District plant-protection services and growers' co-operatives spray small, steep or waterlogged fields that a tractor can't enter. They need an electric six-rotor spraying drone (a hexacopter) that two people can carry, unfold at the field's edge, fill, fly and wash down. They buy by tender and share aircraft between crews. Wearing parts and screws must therefore be ordinary trade sizes, and a crew must be able to change a failed motor with hand tools.

The aircraft works outdoors in spray mist, rain and dust, and is hosed clean each day. It travels in a van. Unfolding it and changing its battery must need no tools. Filling is from a can, with the battery in place.

It is a middle-priced product: bids are compared on price, but a crash costs more than a good joint. The maker is a small airframe workshop with metal and plastics suppliers nearby. It can't work carbon-fibre laminate, and its moulder accepts no wall thicker than 4.5 mm.

| Need | Target or limit |
|---|---|
| Yearly volume | 200 |
| Liquid carried | 25 L, 25 kg |
| Hover with a full tank | 7 min on one charge |
| Time to spray a full tank | at most 5 min |
| Swath | at least 5 m |
| Mass with battery, tank empty | at most 30 kg |
| Span over the turning rotors | at most 2.9 m |
| Folded, across and high | at most 1,250 mm and 800 mm |
| Greatest lift | at least 1.8 times the full weight |
| Hard landing | twice the full weight, on one side of the undercarriage |
| Filling opening | at least 65 mm across |

---

**What the air asks for**

I budget 27 kg for the aircraft with its battery, so it takes off at 52 kg. That is 510 N, or 85 N on each rotor in hover. The lift reserve asks for at least 153 N; I design for 175 N.

Span and folded size pull against each other. Filling the 2.9 m span would allow 933 mm rotors on a 983 mm radius, and they would hover on about a tenth less power. With the hinge I want, though, that aircraft folds to about 1,240 mm and leaves nothing for hoses or a bent lamp. I take 830 mm rotors at 880 mm radius. Neighbouring shafts are then also 880 mm apart, which leaves 50 mm between discs, and the span is 2,590 mm.

Each disc has 0.54 m². The ideal hover power is 85^1.5/√(2 × 1.2 × 0.54), about 690 W. At 56% overall efficiency, six rotors draw 7.4 kW. Seven minutes of that is 860 Wh. A 14-cell, 22 Ah pack holds 51.8 × 22 = 1,140 Wh, so a quarter is left.

I estimate 3.2 N m at 3,200 rpm to hover, and 6.6 N m at 4,500 rpm for 175 N. A direct-drive outrunner rated at 4.1 N m, 7.6 N m peak, covers both without a gearbox to seal. At 100 rpm per volt it needs 6.6 × 100/9.55 = 69 A in its windings, under the controller's 80 A limit. Two 6001 bearings carry the shaft. The lower one is fixed and takes the lift through a circlip; the upper one slides on a wave washer, so heat can't jam the pair.

**An arm that folds and still carries 80 N m**

With laminate ruled out, the arms are 6061 tube, 40 mm across with a 1.5 mm wall. At the outer root clamp the moment is 175 × 0.745 = 130 N m, and the section modulus of 1,683 mm³ gives 77 MPa. A 30 mm tube of the same wall would see 143 MPa and bend two and a half times as far. The 40 mm tube already bends about 10 mm at full lift.

Arms that fold down would put the lamp less than 50 mm above the ground and swing the side arms' nozzles into the undercarriage. So they fold sideways about a vertical pin 420 mm out, through 116°, each behind the next. All go to 90° first, then home. The blades also pivot, or they would stick out of the bundle.

The fold carries 175 × 0.46 = 80 N m at full lift. A latch beside the tube would hold that vertical bending only over its own height. I use a sleeve that works as a union nut. It screws onto the inner socket with an M52 × 3 thread and pulls the outer socket against it by a shoulder, all round the joint. Up to five turns free it, and it slides back by hand. An O-ring in its lip resists shaking loose, but isn't enough by itself. The sockets are turned from 7075, with a 25 mm bore. The motor plug is 10 × 21 mm, 23.3 mm corner to corner, so it passes through.

At the root, each tube lies in one saddle with two clamps 55 mm apart, between two 2.5 mm plates. The outer clamp holds 175 × 800/55 = 2.5 kN, or 1.27 kN on each M3 screw. The plates take the arm's moment as a push and a pull.

**Blades without thick plastic**

A blade weighs 91 g with its centre of mass 174 mm from the shaft, so it pulls 0.091 × 0.174 × 471² = 3.5 kN at 4,500 rpm. That needs a solid root, 30 × 10 mm, which the moulder won't shoot in one go. I mould it over a 3.8 mm core of the same glass-filled nylon, leaving 3.1 mm above and below. The core stays broad as the blade widens: narrowed sooner, it would leave more than 5 mm of plastic behind it, 33 mm from the pivot, where about 3 mm is left now. Each blade turns on a stainless bush, between stock thrust washers of 12 × 24 × 1.5 mm. The pivot bolt clamps only bush, hub and top plate, and a wave washer sets the friction, so a swollen root can't be pinched.

**Liquid, battery and legs**

The tank hangs under the hub between two splayed leg frames, with the battery strapped on top of it. A pack above the hub would have to stand on the canopy and come off whenever the hub is opened. Between tank and hub it slides in from the front against a bent lip, 31 mm below the hub's floor. The filler leans 30° out behind the hub, so a can reaches it.

The tank is HDPE with a 3 mm wall. Its sixteen threaded inserts sit in blind bosses, so only filler and outlet pierce the wall. Four nozzles hang under the two side rotors and the two front ones, where the downwash carries the spray into the crop. At 1.5 L/min each they empty 25 L in 4.2 min. The flanges of their moulded feet are 4 mm thick, as 5 mm would pass the moulder's limit by half a millimetre. A bought 8 L/min diaphragm pump feeds them.

The legs are 20 × 17 mm tube. Twice the full weight on one skid puts 510 N on each of its two legs. At the tank bracket's lower edge that acts on a 126 mm lever: 64 N m over 375 mm³, or 171 MPa, against about 240 at yield. The bracket also pulls sideways on two of the tank's inserts, with about 610 N (510 × 197/164).

**Building 200 a year**

Plates are laser-cut. Saddles, motor mounts and leg lugs are slices of 6063 profile, whose dies pay when each aircraft uses four or six. The blades, 1,200 of each hand, justify injection moulds. The tank is rotomoulded, which makes a closed shape from a cheap tool but wants round corners. Its necks and caps are turned, since 200 of each don't pay for a mould. The canopy is thermoformed ASA with 3° of draft.

Two 12 AWG leads and a signal lead run inside each arm, with 40 mm of slack behind the fold. Each controller lies on its arm with its heat sink in the downwash. It is soldered to its motor, and the two are changed as one unit whose plug draws out through the arm.

The leg frames are welded and bolted to the tank first, then the hub floor goes on. Finished arms are laid into their saddles from above, and the upper plate, hatch, electronics and canopy follow. Blades and battery come last.

**Against the brief**

- Liquid, 25 L: I estimate 25.7 L to the brim, less what the baffle takes; to be tested on the first tank that has one.
- Hover, 7 min: about 76% of the pack by calculation; to be tested.
- Spraying time: 4.2 min at the nozzles' rating; the pump's flow at 3 bar is to be tested.
- Swath: to be tested in flight.
- Mass: 27 kg budgeted. Adding up the pieces gives nearer 28, still under 30, or about 14 kg for each of two carriers; to be weighed and tried.
- Span: met, 2,590 mm of the 2,900 allowed.
- Folded: met, about 1,100 mm across and 688 mm high, against 1,250 and 800.
- Lift: missed. The motors reach 6 × 175/510 = 2.06 on a full battery, but the blades bear only 6 × 125/510 = 1.47 for long, so it waits for their stronger roots; to be tested on a low battery.
- Hard landing: by calculation the legs hold on flat ground, at 171 MPa; the skids' clamps and the inserts in the tank are to be tested.
- Filling opening: met, 75 mm at the strainer's mouth where 65 is asked, and clear of the battery.
- No tools to unfold or change the battery: met, by sleeves, straps and a plug.
- Motor change with hand tools: possible by layout; to be tried by a crew.
- Trade sizes: met for screws, bearings, hoses, nozzle tips and friction washers; missed for the blades and their bushes, which are my own. A stock bush has to be chosen with the new hub, whose seats and jaw must suit its length; a bought blade would need a new hub and motor match, so I ask the buyer whether mine may stay.
- Spray mist, rain, dust and washing down: seals are provided; to be tested.
- Price: not costed; parts and labour have to be priced before any bid.

Some weak spots stay open. Hand-tightening gives the sleeve under 1 kN, so the fold's faces part slightly in flight and may fret. Only the O-ring then keeps the sleeve from unscrewing and the arm from folding, so it needs a spring catch that opens by hand, holds the sleeve at whatever angle it stops and clears the folding arms; the faces' wear has to be tested. The blade's eye peaks at an estimated 56 MPa at 4,500 rpm, above the 40 MPa that damp nylon bears in fatigue, so full speed is for bursts only. Slowed to 40 MPa, a rotor would lift just 175 × 40/56 = 125 N, so the blade's root must be made thicker and wider, and the hub with it, to stay below that stress at 4,500 rpm, at some cost in weight; a spin test has to prove it. Lifting out a whole arm means removing the upper plate and its 36 screws. The tank has no baffle. Half full, its surge could upset the aircraft, so it needs one: a thin sheet, put in through the filler's hole before the neck is welded on, as a hollow rib moulded in could take more than the 0.7 L to spare. How the sheet is held without piercing the wall has to be worked out, and it has to be tried in flight. No main fuse can stop the motors in flight, and the battery plug is the only isolator; how a short in the main leads is cut off has to be settled with the battery's maker.

**A blade or an arm could let go**

The model that follows doesn't have the stronger blade roots and their hub, the stock bushes, the sleeve's catch or the baffle yet. They all hold up its release, and so does the buyer's answer on the blades.

design.py (build123d, millimetres) builds the pieces and their assembly, and ends with product, the parts list, where each made piece names the folder of its shop programs. Its other words: bodies: what moves as one, the first standing still; joins: how the copies of a body hold; joints: a tree, each at 0 in the pose drawn; stops: copies that meet at the end of a range; couples: gears, screws, belts and cables; cables: drawn only; order: each copy with the way it comes from, and how far; show: about six seconds of the product at work; carries: the load of its use; yearly: how many are made in a year; spec: the ratings, loads, sizes and flows of such a product; drives: what moves each axis; tools: tool points with their payload; balances: it walks, flies, swims or balances. Part 1 of 4:

FILE: design.py
"""Six-rotor crop sprayer, 25 L. The nose points to -y; arm 1 lies along +x and the others follow anticlockwise."""

import functools
import math
from collections import namedtuple

from build123d import *


# A drilled hole: where it starts, the way it runs, its diameter and depth; tapped holes stand at the major diameter.
Bore = namedtuple("Bore", "at along d depth tapped blind", defaults=(False, False))
X, Y, Z = Vector(1, 0, 0), Vector(0, 1, 0), Vector(0, 0, 1)
SIDES = (1, -1)
PITCH = {3: 0.5, 4: 0.7, 5: 0.8, 14: 1}
CLEAR = {3: 3.4, 4: 4.5, 5: 5.5}
LEAD_IN, EDGE_BREAK = 0.5, 0.3
BASE = (Align.CENTER, Align.CENTER, Align.MIN)


def sin(angle):
    return math.sin(math.radians(angle))


def cos(angle):
    return math.cos(math.radians(angle))


def tan(angle):
    return math.tan(math.radians(angle))


def polar(radius, angle, aside=0):
    return radius * cos(angle) - aside * sin(angle), radius * sin(angle) + aside * cos(angle)


def corners(x, y):
    return [(a * x, b * y) for a in SIDES for b in SIDES]


# ---- Layout
ARM_Z = 565  # the arms' axes above the ground
ARM_ANGLES = range(0, 360, 60)
HINGE_R, MOTOR_R = 420, 880
TUBE_D, TUBE_WALL = 40, 1.5
SPRAY_ARMS = (0, 3, 4, 5)
HANDS = (-1, 1, -1, 1, -1, 1)  # 1: anticlockwise from above
HUB_ANGLES = (100, 105, 49, 66, 76, 40)  # the blade hubs at rest, from +x
BLADE_LAGS = ((0, 0), (3, -3), (-4, 4), (3, -4), (3, -4), (8, -9))

# ---- Hub
PLATE_T, PLATE_GAP, PLATE_INSET, PLATE_CORNER = 2.5, 48, 8, 12
DECK_Z, BELLY_Z = PLATE_GAP / 2 + PLATE_T, -PLATE_GAP / 2 - PLATE_T
FLOOR_INSET, SKIRT_GASKET, SKIRT_GASKET_T = 3, (1.5, 7), 2  # the lower plate and the edges of its gasket, in from the canopy's outside
# One saddle carries both clamps of an arm; its webs take the shear between them, and the plates take the arm's moment as a push and a pull.
SADDLE_R, SADDLE_L, SADDLE_W, SADDLE_WEB, SADDLE_FLANGE, BULKHEAD, WINDOW_CORNER = 107.5, 65, 72, 3, 10, 10, 8
SADDLE_SCREWS = [(x, s * 32) for x in (-23.5, 0, 23.5) for s in SIDES]  # into each plate
CLAMP_T, CLAMP_SPLIT, CLAMP_SCREW_Y = 8, 0.5, 24
CLAMP_X = [s * (BULKHEAD - SADDLE_L) / 2 for s in SIDES]
CAP_W, CAP_EAR, CAP_WALL = 55, 11, 3.5
TUBE_START, RETAINER_R = 72, SADDLE_R + CLAMP_X[0]
POWER_LEAD, MAIN_LEAD, SIGNAL_LEAD, LAMP_LEAD, PUMP_LEAD, LEAD_D = 4.5, 8.5, 2.5, 2, 4, 3  # 12 and 6 AWG in silicone, and the small leads
BUSH_D, BUSH_T, BUSH_SLIT = 38, 3, 0.15
ARM_LEADS = [(POWER_LEAD, 4, 3), (POWER_LEAD, -4, 3), (SIGNAL_LEAD, 0, -4)]  # each lead's diameter, and its y and z in the tube
HATCH_R, HATCH_GAP, STANDOFF_R = 69, 0.5, 56  # the power board passes through the hatch
POWER_BOARD_R, POWER_BOARD_T, BOARD_LIFT, STANDOFF_H = 68, 2, 8, 40
POWER_BOARD_Z = BELLY_Z + BOARD_LIFT
HATCH_Z = POWER_BOARD_Z + POWER_BOARD_T + STANDOFF_H
SOCKET_R, SIGNAL_R, XT90, XT90_PITCH, XT90_HOLE, PLUG_NOSE, MAIN_HOLE = 42, 58, (10, 21, 11), 11, 5, 7, 8
MAIN_PAD, CONTROL_PLUG, MODULE_PLUG, PUMP_PLUG, METER_PLUG = (10, 12), (0, -2), (-9, -26), (8, -26), (0, -41)  # on the power board
GROMMET_D, MAIN_GROMMET_D, GROMMET_Y, HATCH_WAY_Y, CAMERA_WAY = 20, 25, 116, 38, (0, -140)
MAIN_WAYS = [(MAIN_LEAD, s * 5, 0) for s in SIDES]  # each lead's diameter, and its x and y in its grommet
FRONT_WAYS = [(PUMP_LEAD, 3, 3), (SIGNAL_LEAD, -3, 3), (LEAD_D, 0, -4)]  # pump, flow meter and camera
CLINCH_D = 4.2
BLOCK_L, BLOCK_W, BLOCK_H, BLOCK_SCREW = 16, 10, 10, 12.5
ARCH_D, SEAL_SQUEEZE, SEAL_L, SEAL_CONE, SEAL_LIP = 57, 0.6, 11, 12, 2.6

# ---- Canopy
CANOPY_X, CANOPY_Y, CANOPY_SLANT = 148, 175, 183  # from the centre to the side, nose and slanted faces
CANOPY_FOOT, CANOPY_DRAFT, CANOPY_WALL = -28, 3, 1.9
CANOPY_CORNER, CANOPY_EDGE, SHOULDER_Z = 22, 6, 37
HOOD = [(-190, 28), (-130, 50), (-70, 66), (0, 75), (60, 73), (120, 60), (190, 30)]  # y, height of the middle panel
RIDGE = [(-190, 58, 0), (-140, 67, 3), (-70, 77, 8), (0, 87, 6), (70, 97, 5), (120, 92, 2), (190, 70, 0)]  # y, x of the ridge, its rise
SPINE = [(-190, 0), (-90, 0), (0, 5), (70, 13), (130, 6), (190, 0)]  # y, rise of the spine
STEP_Y, STEP_SWEEP, STEP_DROP = 12, 0.45, 7  # the swept step in the middle panel
ROOF_GRID = 6
CANOPY_SCREW_Z = -PLATE_GAP / 2 + BLOCK_H / 2
CANOPY_SCREWS = [(0, CANOPY_X, 92), (0, CANOPY_X, -92), (180, CANOPY_X, 92), (180, CANOPY_X, -92), (90, CANOPY_Y, 25), (90, CANOPY_Y, -25)]  # face, its distance, aside
LEAD_HOLE = (240, CANOPY_SLANT, -42, 14)  # the antenna's lead: face, its distance, aside, height
MODULE_SOCKET = (9, 6, 4.5)  # keyed, for the avionics' leads
LEAD_HOLE_D, LEAD_WAY = 12, polar(148, LEAD_HOLE[0], LEAD_HOLE[2])  # a lead's plug passes these holes, and its slit grommet follows
CAMERA_W, CAMERA_L, CAMERA_Z = 22, 12, 7
CAMERA_PAD = (CAMERA_W - 2, CAMERA_W - 2, 1)
SKIRT_EXTRA = 0.1  # the formed skirt comes out a little thicker than the roof

# ---- Fold; x runs outward from the pin
SOCKET_D, SOCKET_BORE, SOCKET_SEAT = 44.5, 40.1, 16
INNER_END, OUTER_END = -67, 94
KNUCKLE_D, KNUCKLE_WEB, RELIEF_BORE, LEAD_BORE = 48, 13, 34, 25
FLANGE_D, FLANGE_X = 54, (-35, -29)
# The sleeve is a union nut: it screws onto the inner socket and draws the outer one against it by a shoulder.
LOCK_THREAD, LOCK_PITCH, LOCK_THREAD_X, SHOULDER_X, SHOULDER_BREAK = 52, 3, (-24, -11), 14, 0.3
PIN_Y, PIN_D, PIN_L, PIN_WALL = 18, 6, 22, 1.2
LUG_L, LUG_Y, TONGUE_H, LUG_PLAY = 5.5, 12.5, 13, 0.1
FOLD = 116
RECESS_DEPTH, RECESS_Y = round((KNUCKLE_D / 2 - PIN_Y) * tan(FOLD / 2), 1), 8.4  # the recesses' rims stop the fold
SLIT_W, SLIT_L = 2.5, 12
CROSS_X = (-51, 81)
SLEEVE_D, SLEEVE_X, SLEEVE_END, SLEEVE_TRAVEL = 58, -26, 24, 45
SLEEVE_BORE, SLEEVE_LIP, NUT_RELIEF_D, NUT_RELIEF_L = KNUCKLE_D + 0.15, SOCKET_D + 0.2, LOCK_THREAD + 0.5, 5
RING_BORE, RING_CORD, RING_X, RING_GROOVE_D, RING_GROOVE_W = 44, 2, 19.5, 47.8, 2.65  # its O-ring keeps it from shaking loose
STOP_X = SLEEVE_END + SLEEVE_TRAVEL
STRETCH = 0.97  # rubber and foam rings are made to this share of what they grip
FLUTES, FLUTE_D, FLUTE_DEPTH, FLUTE_L = 18, 10, 1, 36
STOP_D, STOP_L = 55, 8
COLLAR_W, COLLAR_T, COLLAR_OPEN, COLLAR_FLAT, COLLAR_EAR, COLLAR_HOLE = 8, 1.5, 17, 2, 9, 5

# ---- Motor mount and motor; z runs up from the arm's axis
MOUNT_L, MOUNT_TOP, MOUNT_W, MOUNT_EAR, MOUNT_FLANK = 84, 25, 62, 7, 22
MOUNT_CAP_L, MOUNT_CAP_WALL, KEEL_W, KEEL_Z, KEEL_RIB_Y, KEEL_RIB_T = 64, 3, 10, -32, 11.5, 2.5
MOUNT_SCREWS = corners(24, 26.5)
MOTOR_SCREWS, MOTOR_SCREW_SEAT, MOTOR_COUNTERBORE = corners(15.5, 15.5), 21, 7.5
PILOT_BORE, PILOT_H, DOWEL_X, DOWEL_D, DOWEL_L = 32, 2, -30, 4, 8  # the mount centres the motor, and a dowel in the tube sets it upright
BASE_D, RIM_BORE, RIM_Z, FLOOR_Z = 95, 89, 35, 28
# Vanes in the bell draw air in through the base and up between the coils, and throw it out under the bell's rim.
AIR_INLET_D, AIR_INLETS = 10, [polar(36, s * (90 + 20 * k)) for s in SIDES for k in range(-2, 3)]
VANES, VANE_T, VANE_H, VANE_CORNER, VENT_CUTTER, VENT_DEPTH = 12, 2, 3, 5.2, 20, 6
BOSS_D, BOSS_Z, LEDGE_D, TOWER_D, TOWER_BORE = 54, 33, 39, 36, 25
BEARING_BORE, BEARING_D, BEARING_W, BEARING_Z = 12, 28, 8, (29, 53)  # 6001
BALL_CIRCLE, BALL_D = 20, 4.8
# The lower bearing is fixed and takes the lift; the upper one's outer ring slides, on a wave washer that preloads both.
TOWER_Z, FIXED_SEAT, SLIDING_SEAT = BEARING_Z[1] + BEARING_W, BEARING_D - 0.01, BEARING_D + 0.01
BEARING_SPRING = (27.6, 23, 0.3, 1.4)  # outside, bore, sheet and fitted height; 3.4 high when free
SPRING_SEAT_Z = BEARING_Z[1] - BEARING_SPRING[3]
WIRE_NOTCH_W, WIRE_NOTCH_Z = 18, 28.5
STATOR_D, STATOR_Z, STACK, SLOTS = 83, 38, 20, 36
YOKE_D, YOKE_BORE, MAGNET_BORE, MAGNET_H, POLES = 90, 86.8, 84, 22, 40
BELL_D, BELL_Z, BELL_TOP, BELL_WEB, BELL_STEP_BORE = 93, 35.6, 68, 2, 87
BELL_BOSS_D, BELL_BOSS_Z, BELL_PAD_D = 48, 62, 16.6
YOKE_TOP, VANE_Z = STATOR_Z + (STACK + MAGNET_H) / 2, BELL_TOP - BELL_WEB - VANE_H
SHAFT_END, SHAFT_JOURNAL, SHAFT_PRESS, SHAFT_HEAD_D, SHAFT_HEAD_H = 26, 12.005, 12.04, 16, 2.5  # the journal is k5
SHAFT_PILOT = SHAFT_HEAD_D - 0.04  # centres the blade hub
CIRCLIP_GROOVE, CIRCLIP_SLOT, CIRCLIP_T = 11.5, 1.1, 1  # DIN 471, 12 x 1

# ---- Rotor head; z runs up from the bell
# Each blade turns on a bush that is seated in hub and top plate; its bolt clamps only metal, and a wave washer sets the friction.
PIVOT_X, PIVOT_D, PIVOT_THREAD, PIVOT_SINK, PLATE_SINK, PIVOT_BOLT_L = 36, 12, 5, 3, 1.5, 25
HUB_W, HUB_T, HUB_LUG_R, HUB_LUG_T, HUB_BLOCK, HUB_CORNER = 28, 10.5, 5, 4, (39, 22), 3.4
HUB_SCREWS, HUB_SPOT = corners(11, 16), 8
ROOT_W, ROOT_L, ROOT_T, WASHER_T, WASHER_D, TOP_PLATE_T, TOP_PLATE_WAIST = 30, 14, 10, 1.5, 24, 3, 20
BLADE_SPRING, SPRING_RECESS = (21.7, 16, 0.3, 1), 22.2  # outside, bore, sheet and fitted height; 1.7 high when free
END_FLOAT = 0.4  # under the lower friction washer: room for a root that is thick, damp and warm
JAW = ROOT_T + 2 * WASHER_T + END_FLOAT
WASHER_Z = HUB_T + END_FLOAT
BLADE_Z, RECESS_Z = WASHER_Z + WASHER_T + ROOT_T / 2, WASHER_Z - BLADE_SPRING[3]
BLADE_SWING, BLADE_DRAFT, LAND = 97, 2, 0.8
# x from the pivot, leading edge, trailing edge, thickness, the edges' thickness, pitch angle
BLADE = [(ROOT_L, ROOT_W / 2, ROOT_W / 2, ROOT_T, ROOT_T, 0), (24, 15.2, 15.6, 9.6, 7.5, 1), (42, 18, 22, 7.8, 2.4, 11), (66, 25, 37, 5.4, LAND, 19),
         (95, 28, 44, 4.5, LAND, 19), (140, 27, 43, 4.2, LAND, 15), (200, 24, 37, 3.7, LAND, 11.5), (270, 21, 30, 3.1, LAND, 9), (325, 17, 25, 2.6, LAND, 7.5),
         (356, 12, 22, 2.2, LAND, 7), (372, 4, 19, 1.9, LAND, 6.5), (379, -4, 15, 1.7, LAND, 6.5)]
AEROFOIL = [(0, 0, 0), (0.1, 0.5, -0.25), (0.35, 0.68, -0.32), (0.7, 0.45, -0.15), (1, 0, 0)]  # along the chord, upper and lower skin
# Here no wall may pass 4.5 mm, so the root is moulded over a hot core of the same nylon
CORE_ROWS = [*BLADE[:2], [(a + b) / 2 for a, b in zip(*BLADE[1:3])], *BLADE[2:]]  # one station more keeps the core broad where the blade widens
CORE = [(0.1, 0.9, 3.8), (0.1, 0.9, 3.8), (0.09, 0.9, 2.8), (0.08, 0.82, 2), (0.12, 0.58, 1.6), (0.25, 0.45, 1.2)]  # at each station: its edges along the chord, and its thickness
CORE_CAMBER, CORE_PIPS, PIP_D = 0.16, [(9, 7), (9, -7), (-9, 0), (54, 0), (84, 3)], 2  # the pips hold it in the middle of the blade's mould

# ---- Speed controller; x from the middle of its case
ESC_X, CASE_L, CASE_W, CASE_WALL, CASE_CORNER, DRAFT = -115, 120, 46, 2, 5, 1
CASE_FOOT, CASE_FLOOR, CASE_RIM = 12, 22.5, 42
CASE_FILLET = CASE_WALL / 2  # where walls and spigot meet the floor
POST_X, POST_D = -52, 7.5
SPIGOT_X, SPIGOT, SPIGOT_WALL, SPIGOT_Z = -34, (26, 15, 3.5), 1.5, 16.5  # length, width and corner: the motor plug passes through it
TONGUE_L, TONGUE_W = 12.5, 20
LID_SCREWS, LID_BOSS_D, PILOT_D = corners(48, 16), 6, 2.4
ESC_BOARD, ESC_BOARD_T, PAD_T, PAD_GAP = (114, 40), 1.6, 1, 0.8  # the thermal pad is squeezed by a fifth
ESC_BOARD_Z = CASE_RIM - PAD_GAP - ESC_BOARD_T
SINK_BASE, FIN_H, FIN_T, FINS, FIN_PITCH, SINK_MITRE, SINK_SPOT = 3, 6, 1.8, 9, 4.4, 40, 6.5
SINK_PLATE, SINK_PLATE_X = (28, 24, 1), -37
PHASE_X, PHASE_Y, PHASE_Z, PHASE_NOTCH_W, PHASE_NOTCH_Z = (-2, 17.5, 37), (-6, 6, 0), 31, 21, 26.5
RIB_T, RIBS = 1.6, [*((x, 17.5) for x in PHASE_X), (-23, 19.2)]  # x and inner end of the ribs that hold the board up against its pad
SPIGOT_LEADS = [(POWER_LEAD, -8), (POWER_LEAD, -2), (SIGNAL_LEAD, 3.5), (LAMP_LEAD, 8)]  # each lead's diameter, and its x from the spigot's middle
BANK, BANK_X, BANK_PAD, LINK_PAD, LINK_Y = (47, 34, 1), 20.5, (20, 10.5), (50, 8.6), 10.5  # the capacitor board, and the pads of its two links
SUPPLY_PAD, SIGNAL_PLUG, LAMP_PLUG = (-38, 3.6), (-28.5, 4.4), (-22, 4.4)  # on the controller board

# ---- Lamp; z runs outward from the tube's end
LENS_D, LENS_H, LENS_WALL, LENS_SPIGOT, LENS_RIBS, LENS_FLANGE = 37, 21, 2.5, 8, 12, 2.5
LAMP_BOARD_D, LAMP_BOARD_T = 33, 1.6

# ---- Nozzle; z runs up to the arm's axis
NOZZLE_X, FOOT_SCREW_X = -6, 20
FOOT_FLANGE, FOOT_SLEEVE_D, FOOT_END, FOOT_STEP = (54, 28, 4), 22, -100, -72
ROD_D, ROD_WALL, ROD_END, ROD_SLOT, ROD_SLOT_Z = 16, 1.5, -170, (26, 7), -118
ROD_THREAD, ROD_THREAD_L = 14, 12
VALVE_Z, SPRAY_CAP_Z, SPRAY_TIP_Z = -186, -208, -232
HOSE_D, BRANCH_D, HOSE_TIES, REDUCER_AT, REDUCER_DIP, REDUCER_L = 8, 6, (235, 605), (-72, 0, -68), 30, 40
HOSE_Z = -(TUBE_D + HOSE_D + 0.4) / 2  # where a hose is tied under its arm
TRUNK_D, TRUNK_BORE, TRUNK_BEND = 12, 8, 40  # the hose that carries the whole flow, from the tank through pump and flow meter to the first tee
BARB_D, BARB_BEAD_D, BARB_BORE, BARB_CLAMP, BAND_W, BAND_T = 9, 10, 6.5, 8, 7, 0.6  # each ear clamp sits behind its barb's bead
ELBOW_Z, ELBOW_L, TRUNK_TEE_L = 19, 29, 29
CLIP_R, CLIP_W, CLIP_WALL, CLIP_LUG, CLIP_SCREW_Z = 596, 8, 3.5, (15, 39), -34  # only the right arm has this clip

# ---- Landing gear
LEG_D, LEG_WALL, LEG_LEAN, LEG_Y = 20, 1.5, 22, 65
SKID_X, SKID_L, FOAM_D, FOAM_L = 336, 504, 33, 168
SKID_Z, FOAM_WALL = FOAM_D / 2, (FOAM_D - LEG_D * STRETCH) / 2
BRACE_D, BRACE_S, BRACE_IN = 14, 100, 4  # s runs up the leg from the skid's axis
LUG_W, BOSS_W, SHELF_T, LUG_SEAT = 32, 27, 6, LEG_D + 0.15  # leg mounts and tank brackets
LEG_MOUNT_SHELF, LEG_MOUNT_L, LEG_MOUNT_SEAT, LEG_MOUNT_BOLT = -29, 50, 20, 36
LEG_MOUNT_SCREWS = [(x, y * 8) for x in (-22, 8) for y in SIDES]
BRACKET_Z, BRACKET_SHELF, BRACKET_SPAN, BRACKET_BOLT, BRACKET_SCREW = 345, -44, (-12, 18), 4, -35
BRACKET_SCREW_Y = 8.5  # two inserts share each bracket's load
MOUNT_S = (ARM_Z + BELLY_Z - SKID_Z) / cos(LEG_LEAN)
BRACKET_S = (BRACKET_Z - SKID_Z) / cos(LEG_LEAN)
LEG_TOP = MOUNT_S - LEG_MOUNT_SEAT
TEE_D, TEE_L, TEE_NECK, TEE_SPLIT = 25, 34, 44, 0.5
TEE_EAR, TEE_EAR_R, TEE_EAR_T, TEE_BOSS, TEE_PAD = (17.5, 37), 5, 3.5, 9, 13
PEG_S, PEG_D, PEG_H = 28, 5, 2  # a peg in each half of a tee holds it on its leg

# ---- Tank: the corners of its facets, which are rounded by TANK_ROUND
# z, half width, front, rear, front corner, rear corner
TANK_ROWS = [(210, 64, -72, 92, 25, 25), (275, 154, -224, 208, 60, 80), (318, 183, -255, 238, 68, 100), (372, 160, -220, 230, 55, 88), (396, 126, -150, 216, 36, 62)]
TANK_ROUND, TANK_WALL, TANK_BLEND = 14, 3, 6
TANK_TOP, TANK_BOTTOM = TANK_ROWS[-1][0] + TANK_ROUND, TANK_ROWS[0][0] - TANK_ROUND
CHANNEL_R, CHANNEL_DEPTH = 32, 5
TROUGH_R, TROUGH_DEPTH = 50, 6  # down the middle of the front shoulder
POCKET_X, POCKET_W, POCKET_CORNER = 150, 50, 8
FILLER_AT, FILLER_LEAN, TURRET_D, TURRET_L = (0, 195, 425), 30, 116, 70  # the filler leans out from under the hub
FILLER_D, FILLER_H, FILLER_PITCH, STRAINER_D, STRAINER_T, STRAINER_SEAT = 90, 27, 3, 82, 1, (82.5, 1.2)
OUTLET_Y, OUTLET_D, OUTLET_H, OUTLET_PITCH = 10, 40, 27, 3
NECK_RIM, NECK_THREAD_L, GASKET_T, GASKET_GAP, LID_WALL, LID_TOP, OUTLET_TOP, LID_SKIRT = 6, 18.5, 2, 1.6, 6, 4, 9, 17
LID_RELIEF, LID_GRIP, NECK_FLANGE_T, NECK_SPIGOT_WALL = 6, 6, 4, 2
PORT_D, PORT_PITCH, VENT_D = 13.16, 1.337, 6  # G1/4
# Each insert sits in a blind boss, and its knurl in 9 mm of plastic; here they are set hot into moulded holes
INSERT_D, INSERT_KNURL, INSERT_L, INSERT_FLANGE = 8, 8.1, 10, 1  # as set: the knurl's teeth stand 0.3 further into the plastic
BATTERY, BATTERY_CORNER, BATTERY_EDGE, BATTERY_Y = (156, 240, 92), 9, 4, -20
BATTERY_PLATE_W, BATTERY_PLATE_ENDS, STRAP_W, STRAP_T, STRAP_Y, GIRTH_Z = 196, (-126, 114), 25, 0.9, 70, 20
LIP_W, LIP_H, LIP_WAIST = 100, 44, 92  # the pack is pushed home against this lip, and a strap round both holds it there
BATTERY_SCREWS, BATTERY_PAD = corners(89, 100), (136, 228, 2)
BATTERY_PLATE_Z = TANK_TOP + INSERT_FLANGE
PUMP_PLATE, PUMP_PLATE_T, PUMP_PLATE_X, PUMP_PLATE_SCREWS, PUMP_SLOPE_AT = (200, 76), 3, 14, corners(50, 30), 0.74
PUMP_X, PUMP_AXIS, PUMP_FEET = -12, 31, corners(22, 28)
METER_X, METER_FEET, METER_AXIS = 82, [(24, 0), (-24, 0)], 12
PLUG_S, PLUG_AT, PLUG, PLUG_SEAT_WALL, PLUG_SEAT_H = 482, (-14, 38), (16, 34, 24), 2.5, 18

# ---- Avionics and antenna
PAD = (40, 28, 4)
MODULES = {"Flight controller": ((72, 46, 18), (0, 0), 0), "Power module": ((54, 36, 13), (0, -108), 0),
           "Radio": ((70, 44, 15), (0, 108), 0), "Bus hub": ((50, 30, 10), polar(108, 210), 300)}  # size, place, turn
ANTENNA_ARM, MAST_R, MAST_D, MAST_Z, MAST_TIES = 4, 264, 6, (26, 106), (-12, 36)
SADDLE_LIFT, ANTENNA_D, ANTENNA_H, SEAT_D, SEAT_T = 3.5, 66, 14, 44, 3
TIE_W, TIE_T = 4.8, 1.3

# ---- Holes that are drilled in jigs
SADDLE_HOLES = [*(Bore((x, y, u * PLATE_GAP / 2), -Z * u, 4, 6.6, True, True) for x, y in SADDLE_SCREWS for u in SIDES),
                *(Bore((x, s * CLAMP_SCREW_Y, -PLATE_GAP / 2), Z, 4.5, 12) for x in CLAMP_X for s in SIDES),
                *(Bore((x, s * CLAMP_SCREW_Y, -PLATE_GAP / 2), Z, 3, PLATE_GAP / 2 + 1, True) for x in CLAMP_X for s in SIDES),
                Bore((CLAMP_X[0], 0, -PLATE_GAP / 2), Z, 3, 6, True)]
CAP_HOLES = [Bore((0, s * CLAMP_SCREW_Y, CAP_EAR), -Z, CLEAR[3], CAP_EAR + 1) for s in SIDES]
BLOCK_NORMAL = X * cos(CANOPY_DRAFT) + Z * sin(CANOPY_DRAFT)
BLOCK_HOLES = [Bore((0, 0, 0), -BLOCK_NORMAL, 3, 7, True, True), Bore((-BLOCK_SCREW, 0, -BLOCK_H / 2), Z, 3, BLOCK_H + 1, True)]
INNER_TUBE_L, OUTER_TUBE_L = HINGE_R - SOCKET_SEAT - TUBE_START, MOTOR_R + MOUNT_L / 2 - HINGE_R - SOCKET_SEAT
INNER_TUBE_HOLES = [Bore((RETAINER_R - TUBE_START, 0, -TUBE_D / 2), Z, 3.2, 4),
                    *(Bore((HINGE_R + CROSS_X[0] - TUBE_START, s * TUBE_D / 2, 0), -Y * s, 3.2, 4) for s in SIDES)]
OUTER_TUBE_HOLES = [Bore((OUTER_TUBE_L - MOUNT_L / 2 + DOWEL_X, 0, TUBE_D / 2), -Z, DOWEL_D + 0.1, 4),
                    *(Bore((CROSS_X[1] - SOCKET_SEAT, s * TUBE_D / 2, 0), -Y * s, 3.2, 4) for s in SIDES)]
TUBE_WINDOW_X, TUBE_WINDOW = OUTER_TUBE_L - MOUNT_L / 2 + ESC_X + SPIGOT_X, (SPIGOT[0] + 0.5, SPIGOT[1] + 0.5, SPIGOT[2])
SOCKET_HOLES = [[Bore((x, s * SOCKET_D / 2, 0), -Y * s, 3, 5, True) for s in SIDES] for x in CROSS_X]
MOUNT_CAP_HOLES = [*(Bore((x, y, -MOUNT_EAR), Z, CLEAR[4], MOUNT_EAR) for x, y in MOUNT_SCREWS),
                   *(Bore((NOZZLE_X + s * FOOT_SCREW_X, 0, KEEL_Z), Z, 3, 8, True, True) for s in SIDES)]
BASE_HOLES = [Bore((x, y, MOUNT_TOP), Z, 4, BOSS_Z - MOUNT_TOP + 2, True) for x, y in MOTOR_SCREWS]
BELL_HOLES = [Bore((x, y, BELL_TOP), -Z, 4, BELL_TOP - BELL_BOSS_Z + 2, True) for x, y in HUB_SCREWS]
ROD_HOLES = [Bore((0, 0, ROD_END), Z, ROD_THREAD, ROD_THREAD_L, True)]
LEG_HOLES = [Bore((0, LEG_D / 2, BRACE_S), -Y, BRACE_D, LEG_D / 2), Bore((LEG_D / 2, 0, PEG_S), -X, PEG_D + 0.2, LEG_D + 1),
             *(Bore((0, LEG_D / 2, s), -Y, 4.2, LEG_D + 1) for s in (BRACKET_S - BRACKET_BOLT, MOUNT_S - LEG_MOUNT_BOLT))]
SKID_HOLES = [Bore((LEG_D / 2, s * LEG_Y, 0), -X, 3.2, LEG_D + 1) for s in SIDES]
DOWN_LEG = X * sin(LEG_LEAN) - Z * cos(LEG_LEAN)
LEG_MOUNT_HOLES = [Bore(DOWN_LEG * LEG_MOUNT_BOLT + Y * LUG_W / 2, -Y, 4.2, LUG_W + 1),
                   *(Bore((x, y, 0), -Z, 4, 8.5, True, x > 0) for x, y in LEG_MOUNT_SCREWS)]
BRACKET_HOLES = [Bore(DOWN_LEG * BRACKET_BOLT + Y * LUG_W / 2, -Y, 4.2, LUG_W + 1), *(Bore((BRACKET_SCREW, s * BRACKET_SCREW_Y, 0), -Z, 6.5, SHELF_T + 1) for s in SIDES)]
PUMP_PLATE_HOLES = [Bore((x0 + x, y, PUMP_PLATE_T), -Z, 3, PUMP_PLATE_T + 1, True) for x0, feet in ((PUMP_X, PUMP_FEET), (METER_X, METER_FEET)) for x, y in feet]


def leg_x(z):
    return SKID_X - (z - SKID_Z) * tan(LEG_LEAN)


def wall_distance(angle):
    return CANOPY_X if angle % 180 == 0 else CANOPY_SLANT


def canopy_spot(angle, distance, aside, z, inset=0):
    """A place on one of the canopy's walls, with x pointing out of it."""
    return Rot(0, 0, angle) * Pos(distance - (z - CANOPY_FOOT) * tan(CANOPY_DRAFT) - inset, aside, z)


def pump_seat():
    """The tank's lower front facet, with z pointing out of it."""
    low, high = (Vector(0, row[2], row[0]) for row in TANK_ROWS[:2])
    out = X.cross(high - low).normalized()
    return Plane(low + (high - low) * PUMP_SLOPE_AT + out * TANK_ROUND, x_dir=X, z_dir=out)


PLATE_SCREWS = [polar(SADDLE_R + x, a, y) for a in ARM_ANGLES for x, y in SADDLE_SCREWS]
STANDOFFS = [polar(STANDOFF_R, a + 30) for a in ARM_ANGLES]
GEAR_SCREWS = [(s * (leg_x(ARM_Z + BELLY_Z) + x), u * LEG_Y + y) for s in SIDES for u in SIDES for x, y in LEG_MOUNT_SCREWS]
BLOCKS = [canopy_spot(*screw, CANOPY_SCREW_Z, CANOPY_WALL) for screw in CANOPY_SCREWS]
BLOCK_SCREWS = [tuple((block * Pos(-BLOCK_SCREW, 0, 0)).position)[:2] for block in BLOCKS]
# The inserts' seats on the tank, with z pointing out of it: at the brackets, under the battery and under the pump
INSERT_SEATS = [[Plane((s * (leg_x(BRACKET_Z) + BRACKET_SCREW), u * LEG_Y + v * BRACKET_SCREW_Y, BRACKET_Z + INSERT_FLANGE), z_dir=-Z) for s in SIDES for u, v in corners(1, 1)],
                [Plane((x, BATTERY_Y + y, TANK_TOP)) for x, y in BATTERY_SCREWS],
                [Plane(pump_seat().from_local_coords((x, y, 0)), z_dir=pump_seat().z_dir) for x, y in PUMP_PLATE_SCREWS]]
INSERTS = [seat.location for seats in INSERT_SEATS for seat in seats]
FILLER_SEAT = Pos(FILLER_AT) * Rot(-FILLER_LEAN, 0, 0)


# ---- Features that many pieces share


def round_bar(d, start, end, mode=Mode.ADD, along=Z, at=(0, 0, 0)):
    with Locations(Plane(Vector(at) + along * start, z_dir=along)):
        Cylinder(d / 2, end - start, align=BASE, mode=mode)


def drill(holes):
    """Blind tapped holes run on at the core size for three pitches, and end in the drill's point."""
    for h in holes:
        round_bar(h.d, -1, h.depth, Mode.SUBTRACT, h.along, h.at)
        if h.blind:
            core, deep = h.d - PITCH[h.d], h.depth + 3 * PITCH[h.d]
            round_bar(core, 0, deep, Mode.SUBTRACT, h.along, h.at)
            with Locations(Plane(Vector(h.at) + h.along * deep, z_dir=h.along)):
                Cone(core / 2, 0, 0.3 * core, align=BASE, mode=Mode.SUBTRACT)


def turn(profile, axis=Axis.Z, mode=Mode.ADD):
    """Revolves a closed run of (diameter, place along the axis)."""
    with BuildSketch(Plane.XZ) as section:
        Polygon(*[(d / 2, at) if axis == Axis.Z else (at, d / 2) for d, at in profile], align=None)
    revolve(section.sketch, axis, mode=mode)


def tube(d, wall, start, end, along=Z):
    round_bar(d, start, end, along=along)
    round_bar(d - 2 * wall, start, end, Mode.SUBTRACT, along)


def holes_at(places, d):
    with Locations(*places):
        Circle(d / 2, mode=Mode.SUBTRACT)


def slit_angle(x, y):
    return math.degrees(math.atan2(y, x)) if y else 90


def slit_holes(leads):
    """A hole for each (diameter, x, y), slit from one side so that the lead can be laid in."""
    for d, x, y in leads:
        with Locations((x, y)):
            Circle(d / 2, mode=Mode.SUBTRACT)
            Rectangle(BUSH_D, BUSH_SLIT, rotation=slit_angle(x, y), align=(Align.MIN, Align.CENTER), mode=Mode.SUBTRACT)


def hexagon(across, start, end, mode=Mode.ADD):
    with BuildSketch(Plane.XY.offset(start)) as flats:
        RegularPolygon(across / 2, 6, major_radius=False)
    extrude(flats.sketch, end - start, mode=mode)


def plain_sheet(length, width, thickness):
    with BuildPart() as sheet:
        with BuildSketch():
            RectangleRounded(length, width, 3)
        extrude(amount=thickness)
    return sheet.part


def flute_places(d, count):
    return [polar(d / 2 + FLUTE_D / 2 - FLUTE_DEPTH, k * 360 / count) for k in range(count)]


def flute(d, count, start, end, axis=Z):
    """Shallow round grips along a cylinder."""
    for a, b in flute_places(d, count):
        round_bar(FLUTE_D, start, end, Mode.SUBTRACT, axis, (a, b, 0) if axis == Z else (0, a, b))


# ---- Hub


def hub_outline(inset, corner):
    x, y, slant = CANOPY_X - inset, CANOPY_Y - inset, CANOPY_SLANT - inset
    nose, side = (slant - y * sin(60)) / cos(60), (slant - x * cos(60)) / sin(60)
    with BuildSketch() as outline:
        Polygon((x, -side), (x, side), (nose, y), (-nose, y), (-x, side), (-x, -side), (-nose, -y), (nose, -y), align=None)
        fillet(outline.vertices(), corner)
    return outline.sketch


def lower_plate_section():
    with BuildSketch() as section:
        add(hub_outline(FLOOR_INSET, CANOPY_CORNER - FLOOR_INSET))
        for angle in ARM_ANGLES:  # a tongue closes each of the canopy's arches under its seal
            with Locations(polar(wall_distance(angle) - PLATE_INSET, angle)):
                RectangleRounded(2 * SEAL_L, ARCH_D - 1, 2, rotation=angle)
        holes_at(BLOCK_SCREWS + [polar(RETAINER_R, a) for a in ARM_ANGLES], CLEAR[3])
        holes_at(PLATE_SCREWS + GEAR_SCREWS, CLEAR[4])
        holes_at(STANDOFFS, CLINCH_D)
        holes_at([(0, GROMMET_Y)], MAIN_GROMMET_D)
        holes_at([(0, -GROMMET_Y)], GROMMET_D)
    return section.sketch


def make_lower_plate():
    with BuildPart() as plate:
        extrude(lower_plate_section(), PLATE_T)
        chamfer([edge for face in plate.faces().filter_by(Plane.XY) for edge in face.outer_wire().edges()], EDGE_BREAK)  # a hand meets its rim
    return plate.part


def make_skirt_gasket():
    """It is stuck under the lower plate's edge, and the canopy's skirt closes on it."""
    with BuildPart() as gasket:
        with BuildSketch():
            for inset, mode in zip(SKIRT_GASKET, (Mode.ADD, Mode.SUBTRACT)):
                add(hub_outline(inset, CANOPY_CORNER - inset), mode=mode)
        extrude(amount=SKIRT_GASKET_T)
    return gasket.part


def make_upper_plate():
    with BuildPart() as plate:
        with BuildSketch():
            add(hub_outline(PLATE_INSET, PLATE_CORNER))
            Circle(HATCH_R, mode=Mode.SUBTRACT)
            holes_at(PLATE_SCREWS, CLEAR[4])
            holes_at([polar(SADDLE_R + x, a, s * CLAMP_SCREW_Y) for a in ARM_ANGLES for x in CLAMP_X for s in SIDES], 6)  # a key reaches the clamp screws here
            holes_at([LEAD_WAY, CAMERA_WAY], LEAD_HOLE_D)
        extrude(amount=PLATE_T)
    return plate.part


def make_hatch():
    with BuildPart() as hatch:
        with BuildSketch():
            Circle(HATCH_R - HATCH_GAP)
            holes_at(STANDOFFS, CLEAR[3])
            holes_at([(0, s * HATCH_WAY_Y) for s in SIDES], GROMMET_D)
        extrude(amount=PLATE_T)
    return hatch.part


def saddle_section():
    with BuildSketch() as section:
        Rectangle(SADDLE_W, PLATE_GAP)
        with Locations((0, -CLAMP_SPLIT)):
            Rectangle(CAP_W + 1, PLATE_GAP, align=(Align.CENTER, Align.MIN), mode=Mode.SUBTRACT)
        with GridLocations(SADDLE_W, 0, 2, 1):
            RectangleRounded(SADDLE_W - CAP_W - 1 - 2 * SADDLE_WEB, PLATE_GAP - 2 * SADDLE_FLANGE, 2, mode=Mode.SUBTRACT)
        Circle(TUBE_D / 2, mode=Mode.SUBTRACT)
    return section.sketch


SADDLE_WINDOW = (SADDLE_L - 2 * BULKHEAD, CAP_W)


def make_root_saddle():
    with BuildPart() as saddle:
        extrude(Plane.YZ * saddle_section(), SADDLE_L / 2, both=True)
        with BuildSketch():
            RectangleRounded(*SADDLE_WINDOW, WINDOW_CORNER)
        extrude(amount=-PLATE_GAP, mode=Mode.SUBTRACT)
        drill(SADDLE_HOLES)
    return saddle.part


def cap_section(bore=TUBE_D):
    with BuildSketch() as section:
        Circle(TUBE_D / 2 + CAP_WALL)
        Rectangle(CAP_W, 2 * CAP_EAR)
        with Locations((0, CLAMP_SPLIT)):
            Rectangle(2 * CAP_W, CAP_W, align=(Align.CENTER, Align.MAX), mode=Mode.SUBTRACT)
        Circle(bore / 2, mode=Mode.SUBTRACT)
    return section.sketch


def make_clamp_cap():
    with BuildPart() as cap:
        extrude(Plane.YZ * cap_section(), CLAMP_T / 2, both=True)
        drill(CAP_HOLES)
    return cap.part


def make_canopy_block():
    lean = BLOCK_H / 2 * tan(CANOPY_DRAFT)
    with BuildPart() as block:
        with BuildSketch(Plane.XZ):
            Polygon((-BLOCK_L, -BLOCK_H / 2), (lean, -BLOCK_H / 2), (-lean, BLOCK_H / 2), (-BLOCK_L, BLOCK_H / 2), align=None)
        extrude(amount=BLOCK_W / 2, both=True)
        drill(BLOCK_HOLES)
    return block.part


def arch(d, drop):
    """A half round on two straight sides, which run toward +x."""
    with BuildSketch() as outline:
        Circle(d / 2)
        Rectangle(d, d, align=(Align.MIN, Align.CENTER))
        with Locations((drop, 0)):
            Rectangle(d, 2 * d, align=(Align.MIN, Align.CENTER), mode=Mode.SUBTRACT)
    return outline.sketch


def make_root_seal():
    """The canopy's arch presses on its hollow lip, and the lower plate's tongue on its flat foot."""
    d, foot = ARCH_D + 2 * SEAL_SQUEEZE, PLATE_GAP / 2 + SEAL_SQUEEZE
    with BuildPart() as seal:
        turn([(0, SEAL_L), (d - 3, SEAL_L), (TUBE_D + 7, SEAL_L + SEAL_CONE / 3), (TUBE_D + 2, SEAL_L + SEAL_CONE), (0, SEAL_L + SEAL_CONE)])
        extrude(arch(d, foot), SEAL_L + SEAL_CONE, mode=Mode.INTERSECT)
        extrude(arch(d, foot), SEAL_L)
        with BuildSketch():
            add(arch(d - 2 * SEAL_LIP, foot - SEAL_LIP))
            add(arch(TUBE_D + 2 * SEAL_LIP, foot), mode=Mode.SUBTRACT)
        extrude(amount=SEAL_L - SEAL_LIP, taper=DRAFT, mode=Mode.SUBTRACT)
        round_bar(TUBE_D * STRETCH, 0, SEAL_L + SEAL_CONE, Mode.SUBTRACT)
    return seal.part


LEAD_BUSH_HOLES = [(d, -z, y) for d, y, z in ARM_LEADS]


def make_lead_bush():
    """It grips the leads, so that the fold pulls on no plug, and keeps wash water out of the hub."""
    with BuildPart() as bush:
        with BuildSketch():
            Circle(BUSH_D / 2)
            slit_holes(LEAD_BUSH_HOLES)
        extrude(amount=BUSH_T)
    return bush.part


def make_power_board():
    with BuildPart() as board:
        with BuildSketch():
            RegularPolygon(POWER_BOARD_R, 12, rotation=15)
            holes_at(STANDOFFS, 3.2)
            holes_at([polar(SOCKET_R, a, s * XT90_PITCH / 2) for a in ARM_ANGLES for s in SIDES], XT90_HOLE)
            holes_at([(s * MAIN_PAD[0], MAIN_PAD[1]) for s in SIDES], MAIN_HOLE)
        extrude(amount=POWER_BOARD_T)
    return board.part


# ---- Canopy


def eased(rows, at, column=1):
    """The value at a station, on a smooth curve through the rows."""
    k = max(0, min(len(rows) - 2, sum(row[0] <= at for row in rows) - 1))
    before, a, b, after = rows[max(k - 1, 0)], rows[k], rows[k + 1], rows[min(k + 2, len(rows) - 1)]
    span, t = b[0] - a[0], (at - a[0]) / (b[0] - a[0])
    leaves = span * (b[column] - before[column]) / (b[0] - before[0])
    arrives = span * (after[column] - a[column]) / (after[0] - a[0])
    return (1 - t) ** 2 * ((1 + 2 * t) * a[column] + t * leaves) + t * t * ((3 - 2 * t) * b[column] + (t - 1) * arrives)


def ramp(value, start, end):
    t = max(0, min(1, (value - start) / (end - start)))
    return t * t * (3 - 2 * t)


def roof_height(x, y):
    """A middle panel with a spine and a swept step, a ridge on each side, and hollow flanks down to the shoulder."""
    x, ridge = abs(x), eased(RIDGE, y)
    crest = eased(HOOD, y) + eased(RIDGE, y, 2) * ramp(x, ridge - 30, ridge) + eased(SPINE, y) * ramp(x, 38, -2)
    crest -= STEP_DROP * ramp(y - STEP_Y - STEP_SWEEP * x, -7, 12) * ramp(x, 6, 24) * ramp(x, ridge - 4, ridge - 20) * ramp(y, CANOPY_Y, 110)
    flank = 0.7 * ramp(x, ridge - 3, ridge + 44) + 0.3 * ramp(x, ridge, CANOPY_X + 14)
    return crest + (SHOULDER_Z - crest) * flank


def roof_point(x, y, wall):
    normal = Vector(roof_height(x - 1, y) - roof_height(x + 1, y), roof_height(x, y - 1) - roof_height(x, y + 1), 2).normalized()
    return Vector(x, y, roof_height(x, y)) - normal * wall


@functools.cache
def canopy_body(wall=0, foot=CANOPY_FOOT):
    """The solid canopy, or with a wall the room inside it."""
    across, along = (range(-n * ROOF_GRID, (n + 1) * ROOF_GRID, ROOF_GRID) for n in (CANOPY_X // ROOF_GRID + 2, CANOPY_Y // ROOF_GRID + 2))
    roof = Face.make_surface_from_array_of_points([[roof_point(x, y, wall) for x in across] for y in along], tol=0.15, max_deg=3)
    inset = wall + (foot - CANOPY_FOOT) * tan(CANOPY_DRAFT)
    with BuildPart() as body:
        with BuildSketch(Plane.XY.offset(foot)):
            add(hub_outline(inset, CANOPY_CORNER - inset))
        extrude(amount=100 - foot, taper=CANOPY_DRAFT)
        extrude(roof, 150, Z, mode=Mode.SUBTRACT)
        fillet(body.faces().sort_by(Axis.Z)[-1].edges(), CANOPY_EDGE - wall)
    return body.part


def canopy_holes():
    spots = [(canopy_spot(*screw, CANOPY_SCREW_Z, CANOPY_WALL), 4) for screw in CANOPY_SCREWS] + [(canopy_spot(*LEAD_HOLE, CANOPY_WALL), LEAD_HOLE_D)]
    frames = [(Plane(spot * Rot(0, 90 - CANOPY_DRAFT, 0)), d) for spot, d in spots]
    return [Bore(frame.origin + frame.z_dir * CANOPY_WALL, -frame.z_dir, d, 2 * CANOPY_WALL) for frame, d in frames]


def make_canopy():
    skins = [body.faces().sort_by(Axis.Z) for body in (canopy_body(), canopy_body(CANOPY_WALL))]
    rim = Face(skins[0][0].outer_wire(), [skins[1][0].outer_wire()])
    with BuildPart() as canopy:
        add(Solid(Shell([rim, *skins[0][1:], *skins[1][1:]])))
        for angle in ARM_ANGLES:  # an arch for each arm
            with BuildSketch(Plane(polar(wall_distance(angle) - 12, angle), polar(1, angle + 90), polar(1, angle))):
                with Locations((0, -ARCH_D / 2)):
                    SlotCenterToCenter(ARCH_D, ARCH_D, rotation=90)
        extrude(amount=20, mode=Mode.SUBTRACT, clean=False)
        add([Solid.make_cylinder(h.d / 2, h.depth + 1, Plane(h.at - h.along, z_dir=h.along)) for h in canopy_holes()], mode=Mode.SUBTRACT, clean=False)
    return canopy.part


# ---- Arm and fold


def make_inner_tube():
    with BuildPart() as arm:
        tube(TUBE_D, TUBE_WALL, 0, INNER_TUBE_L, X)
        drill(INNER_TUBE_HOLES)
    return arm.part


def make_outer_tube():
    with BuildPart() as arm:
        tube(TUBE_D, TUBE_WALL, 0, OUTER_TUBE_L, X)
        drill(OUTER_TUBE_HOLES)
        with BuildSketch():  # takes the controller's spigot
            with Locations((TUBE_WINDOW_X, 0)):
                RectangleRounded(*TUBE_WINDOW)
        extrude(amount=TUBE_D, mode=Mode.SUBTRACT)
    return arm.part


def socket_inside(end):
    """From the knuckle's end to the mouth that takes the tube."""
    s = math.copysign(1, end)
    return [(LEAD_BORE, -s * LUG_L), (LEAD_BORE, s * KNUCKLE_WEB), (RELIEF_BORE, s * KNUCKLE_WEB), (RELIEF_BORE, s * SOCKET_SEAT),
            (SOCKET_BORE, s * SOCKET_SEAT), (SOCKET_BORE, end - s * LEAD_IN), (SOCKET_BORE + 2 * LEAD_IN, end)]


INNER_SOCKET = [(SOCKET_D - 2 * LEAD_IN, INNER_END), (SOCKET_D, INNER_END + LEAD_IN), (SOCKET_D, FLANGE_X[0]), (FLANGE_D - 2, FLANGE_X[0]), (FLANGE_D, FLANGE_X[0] + 1),
                (FLANGE_D, FLANGE_X[1]), (KNUCKLE_D, FLANGE_X[1]), (KNUCKLE_D, LOCK_THREAD_X[0]), (LOCK_THREAD, LOCK_THREAD_X[0]),
                (LOCK_THREAD, LOCK_THREAD_X[1] - (LOCK_THREAD - KNUCKLE_D) / 2), (KNUCKLE_D, LOCK_THREAD_X[1]), (KNUCKLE_D, LUG_L)]
OUTER_SOCKET = [(SOCKET_D - 2 * LEAD_IN, OUTER_END), (SOCKET_D, OUTER_END - 3 * LEAD_IN), (SOCKET_D, SHOULDER_X), (KNUCKLE_D - 2 * SHOULDER_BREAK, SHOULDER_X),
                (KNUCKLE_D, SHOULDER_X - SHOULDER_BREAK), (KNUCKLE_D, -LUG_L)]
PIN_SPOT_D = 7


def knuckle_sections(fork):
    """What stands proud of the mating face, and what is sunk into it for the other socket."""
    middle = TONGUE_H + 2 * LUG_PLAY * fork
    sections = []
    for edge, whole in ((LUG_Y, fork), (RECESS_Y, not fork)):
        with BuildSketch() as section:
            with Locations((edge, 0)):
                Rectangle(KNUCKLE_D / 2, KNUCKLE_D if whole else middle, align=(Align.MIN, Align.CENTER))
                if whole:
                    Rectangle(KNUCKLE_D / 2, middle, align=(Align.MIN, Align.CENTER), mode=Mode.SUBTRACT)
        sections.append(section.sketch)
    return sections


def socket(outside, end, fork):
    way = 1 if fork else -1
    lugs, recess = knuckle_sections(fork)
    with BuildPart() as part:
        turn(outside + socket_inside(end), Axis.X)
        with BuildSketch(Plane.YZ):
            Circle(SLEEVE_D / 2)
            add(lugs, mode=Mode.SUBTRACT)
        extrude(amount=LUG_L, dir=X * way, mode=Mode.SUBTRACT)
        extrude(Plane.YZ * recess, RECESS_DEPTH, -X * way, mode=Mode.SUBTRACT)
        round_bar(PIN_D, -KNUCKLE_D, KNUCKLE_D, Mode.SUBTRACT, at=(0, PIN_Y, 0))
        if fork:
            round_bar(PIN_SPOT_D, -KNUCKLE_D, -PIN_L / 2, Mode.SUBTRACT, at=(0, PIN_Y, 0))
        with BuildSketch():  # the slit that lets the collar close it
            with Locations((end, 0)):
                SlotCenterToCenter(2 * SLIT_L, SLIT_W)
        extrude(amount=-KNUCKLE_D, mode=Mode.SUBTRACT)
        drill(SOCKET_HOLES[not fork])
    return part.part


def make_inner_socket():
    return socket(INNER_SOCKET, INNER_END, True)


def make_outer_socket():
    return socket(OUTER_SOCKET, OUTER_END, False)


SLEEVE_OUTSIDE = [(SLEEVE_D - 2, SLEEVE_X), (SLEEVE_D, SLEEVE_X + 1), (SLEEVE_D, SLEEVE_END - 2), (SLEEVE_D - 4, SLEEVE_END)]
NUT_RELIEF_X, RING_GROOVE_X = (LOCK_THREAD_X[1], LOCK_THREAD_X[1] + NUT_RELIEF_L), (RING_X - RING_GROOVE_W / 2, RING_X + RING_GROOVE_W / 2)
SLEEVE_LAND = [(SLEEVE_BORE + 2 * SHOULDER_BREAK, NUT_RELIEF_X[1]), (SLEEVE_BORE, NUT_RELIEF_X[1] + SHOULDER_BREAK), (SLEEVE_BORE, SHOULDER_X),
               (SLEEVE_LIP + 2 * SHOULDER_BREAK, SHOULDER_X), (SLEEVE_LIP, SHOULDER_X + SHOULDER_BREAK)]

def make_lock_sleeve():
    with BuildPart() as sleeve:
        turn([*SLEEVE_OUTSIDE, (SLEEVE_LIP, SLEEVE_END), *SLEEVE_LAND[::-1], (LOCK_THREAD, NUT_RELIEF_X[1]), (LOCK_THREAD, SLEEVE_X)], Axis.X)
        round_bar(NUT_RELIEF_D, *NUT_RELIEF_X, Mode.SUBTRACT, X)
        round_bar(RING_GROOVE_D, *RING_GROOVE_X, Mode.SUBTRACT, X)
        flute(SLEEVE_D, FLUTES, SLEEVE_END - FLUTE_L, SLEEVE_END, X)
    return sleeve.part


def make_sleeve_stop():
    with BuildPart() as stop:
        turn([(SOCKET_D * STRETCH, 0), (STOP_D - 2, 0), (STOP_D, 1), (STOP_D, STOP_L - 3), (STOP_D - 5, STOP_L), (SOCKET_D * STRETCH, STOP_L)])
    return stop.part


def collar_line(out):
    """One side of the band at a distance from its inner face: the end of the ring, the bend's ends and the ear's tip."""
    radial, along = Vector(sin(COLLAR_OPEN), -cos(COLLAR_OPEN)), Vector(-cos(COLLAR_OPEN), -sin(COLLAR_OPEN))
    ring = radial * (SOCKET_D / 2 + out)
    centre = radial * (SOCKET_D / 2 + 2 * COLLAR_T) + along * COLLAR_FLAT
    ear = centre - X * (2 * COLLAR_T - out)
    return ring, ring + along * COLLAR_FLAT, ear, ear - Y * COLLAR_EAR


COLLAR_HALF, COLLAR_SCREW_Z = collar_line(COLLAR_T)[2].X, collar_line(0)[2].Y - COLLAR_HOLE
COLLAR_HOLES = [Bore((0, COLLAR_HALF, COLLAR_SCREW_Z), -Y, CLEAR[3], 2 * COLLAR_HALF + 1)]


def make_socket_collar():
    with BuildPart() as collar:
        with BuildSketch(Plane.YZ):
            with BuildLine():
                for out in (0, COLLAR_T):
                    ring, flat, ear, tip = collar_line(out)
                    TangentArc(ring, (0, SOCKET_D / 2 + out), tangent=ring - flat)
                    Line(ring, flat)
                    TangentArc(flat, ear, tangent=flat - ring)
                    Line(ear, tip)
                Line(collar_line(0)[3], collar_line(COLLAR_T)[3])
                mirror(about=Plane.YZ)
            make_face()
        extrude(amount=COLLAR_W / 2, both=True)
        drill(COLLAR_HOLES)
    return collar.part


# ---- Motor mount and motor


def mount_section():
    with BuildSketch() as section:
        with Locations((0, CLAMP_SPLIT)):
            Rectangle(MOUNT_W, MOUNT_EAR, align=(Align.CENTER, Align.MIN))
            Rectangle(2 * MOUNT_FLANK, MOUNT_TOP - CLAMP_SPLIT, align=(Align.CENTER, Align.MIN))
        fillet(section.vertices().filter_by(lambda v: v.Y > CLAMP_SPLIT + 1), 0.8)
        Circle(TUBE_D / 2, mode=Mode.SUBTRACT)
    return section.sketch


DOWEL_SEAT = DOWEL_D - 0.02


def make_motor_mount():
    with BuildPart() as mount:
        extrude(Plane.YZ * mount_section(), MOUNT_L / 2, both=True)
        drill([Bore((x, y, 0), Z, 4, MOUNT_EAR + 1, True) for x, y in MOUNT_SCREWS])
        drill([Bore((x, y, 0), Z, d, depth) for x, y in MOTOR_SCREWS for d, depth in ((MOTOR_COUNTERBORE, MOTOR_SCREW_SEAT), (CLEAR[4], MOUNT_TOP))])
        drill([Bore((0, 0, 0), Z, PILOT_BORE, MOUNT_TOP), Bore((DOWEL_X, 0, 0), Z, DOWEL_SEAT, MOUNT_TOP)])
    return mount.part


def mount_cap_section():
    with BuildSketch() as section:
        Circle(TUBE_D / 2 + MOUNT_CAP_WALL)
        Rectangle(MOUNT_W, 2 * MOUNT_EAR)
        Rectangle(KEEL_W, -2 * KEEL_Z)
        with GridLocations(2 * KEEL_RIB_Y, 0, 2, 1):  # the ribs keep the nozzle's foot from rocking
            Rectangle(KEEL_RIB_T, -2 * KEEL_Z)
        with Locations((0, -CLAMP_SPLIT)):
            Rectangle(2 * MOUNT_W, MOUNT_W, align=(Align.CENTER, Align.MIN), mode=Mode.SUBTRACT)
        fillet(section.vertices().filter_by(lambda v: v.Y < -CLAMP_SPLIT - 1), 0.8)
        Circle(TUBE_D / 2, mode=Mode.SUBTRACT)
    return section.sketch


def make_mount_cap():
    with BuildPart() as cap:
        extrude(Plane.YZ * mount_cap_section(), MOUNT_CAP_L / 2, both=True)
        drill(MOUNT_CAP_HOLES)
    return cap.part


STATOR_SEAT, BASE_PILOT, PILOT_Z = TOWER_D - 0.04, PILOT_BORE - 0.06, MOUNT_TOP - PILOT_H
BASE_UNDERSIDE = [(BASE_PILOT - 2 * LEAD_IN, PILOT_Z), (BASE_PILOT, PILOT_Z + LEAD_IN), (BASE_PILOT, MOUNT_TOP), (BASE_D - 2, MOUNT_TOP), (BASE_D, MOUNT_TOP + 1)]
UPPER_SEAT = [(SLIDING_SEAT + 2 * LEAD_IN, TOWER_Z), (SLIDING_SEAT, TOWER_Z - LEAD_IN), (SLIDING_SEAT, SPRING_SEAT_Z), (TOWER_BORE, SPRING_SEAT_Z)]


def make_motor_base():
    with BuildPart() as base:
        turn([(FIXED_SEAT + 2 * LEAD_IN, PILOT_Z), *BASE_UNDERSIDE, (BASE_D, RIM_Z - 1), (BASE_D - 2, RIM_Z), (RIM_BORE, RIM_Z), (RIM_BORE, FLOOR_Z),
              (BOSS_D, FLOOR_Z), (BOSS_D, BOSS_Z), (LEDGE_D, BOSS_Z), (LEDGE_D, STATOR_Z), (STATOR_SEAT, STATOR_Z), (STATOR_SEAT, TOWER_Z - LEAD_IN),
              (STATOR_SEAT - 2 * LEAD_IN, TOWER_Z), *UPPER_SEAT, (TOWER_BORE, BEARING_Z[0] + BEARING_W), (FIXED_SEAT, BEARING_Z[0] + BEARING_W),
              (FIXED_SEAT, PILOT_Z + LEAD_IN)])
        drill([Bore((x, y, MOUNT_TOP), Z, AIR_INLET_D, FLOOR_Z - MOUNT_TOP) for x, y in AIR_INLETS])
        with Locations((-RIM_BORE / 2, 0, WIRE_NOTCH_Z)):  # the phase leads leave here, and water runs out
            Box(10, WIRE_NOTCH_W, RIM_Z, align=BASE, mode=Mode.SUBTRACT)
        drill(BASE_HOLES)
    return base.part


def make_stator():
    root, shoe, overhang = 28, STATOR_D / 2 - 1.5, 3.5
    with BuildPart() as stator:
        with BuildSketch(Plane.XY.offset(STATOR_Z)):
            Circle(root)
            with PolarLocations(shoe, SLOTS):
                Rectangle(3, 5.6)
            Circle(STATOR_D / 2, mode=Mode.INTERSECT)
            Circle(TOWER_D / 2, mode=Mode.SUBTRACT)
            with PolarLocations((root + TOWER_D / 2) / 2, 12):
                Circle(2.5, mode=Mode.SUBTRACT)
        extrude(amount=STACK)
        with BuildSketch(Plane.XY.offset(STATOR_Z - overhang)):  # the coils
            with PolarLocations((root + shoe) / 2 - 0.5, SLOTS):
                Trapezoid(5.9, shoe - root, 86, rotation=90)
        extrude(amount=STACK + 2 * overhang)
    return stator.part


def make_magnet_ring():
    with BuildPart() as ring:
        with BuildSketch(Plane.XY.offset(YOKE_TOP - MAGNET_H)):
            Circle(YOKE_D / 2)
            Circle(MAGNET_BORE / 2, mode=Mode.SUBTRACT)
            with PolarLocations(MAGNET_BORE / 2, POLES):
                Rectangle(YOKE_BORE - MAGNET_BORE, 1, mode=Mode.SUBTRACT)
        extrude(amount=MAGNET_H)
    return ring.part


YOKE_SEAT = YOKE_D + 0.06


def air_channel():
    """The pocket between two of the bell's vanes, along +x."""
    half = 180 / VANES
    apex = VANE_T / 2 / sin(half)
    with BuildSketch() as channel:
        Polygon((apex, 0), *(Vector(apex, 0) + polar(BELL_D, s * half) for s in (-1, 1)), align=None)
        Circle(BELL_STEP_BORE / 2 - 0.3, mode=Mode.INTERSECT)
        Circle(BELL_BOSS_D / 2 + 0.3, mode=Mode.SUBTRACT)
        fillet(channel.vertices(), VANE_CORNER)
    return channel.sketch


VENT_R = (BELL_D + VENT_CUTTER) / 2 - VENT_DEPTH
BELL_EDGE = [(BELL_D - 2 * EDGE_BREAK, BELL_Z), (BELL_D, BELL_Z + EDGE_BREAK)]  # the skirt's edge is broken


def make_motor_bell():
    with BuildPart() as bell:
        turn([(BEARING_BORE + 2 * LEAD_IN, BELL_TOP), (BELL_D - 2, BELL_TOP), (BELL_D, BELL_TOP - 1), *BELL_EDGE[::-1], (YOKE_SEAT + 2 * LEAD_IN, BELL_Z),
              (YOKE_SEAT, BELL_Z + LEAD_IN), (YOKE_SEAT, YOKE_TOP), (BELL_STEP_BORE, YOKE_TOP), (BELL_STEP_BORE, VANE_Z), (BELL_BOSS_D, VANE_Z),
              (BELL_BOSS_D, BELL_BOSS_Z), (BELL_PAD_D, BELL_BOSS_Z), (BELL_PAD_D, TOWER_Z), (BEARING_BORE, TOWER_Z), (BEARING_BORE, BELL_TOP - LEAD_IN)])
        with BuildSketch(Plane.XY.offset(VANE_Z)):
            with PolarLocations(0, VANES):
                add(air_channel())
            with PolarLocations(VENT_R, VANES):
                Circle(VENT_CUTTER / 2)
        extrude(amount=VANE_H, mode=Mode.SUBTRACT)
        drill(BELL_HOLES)
    return bell.part
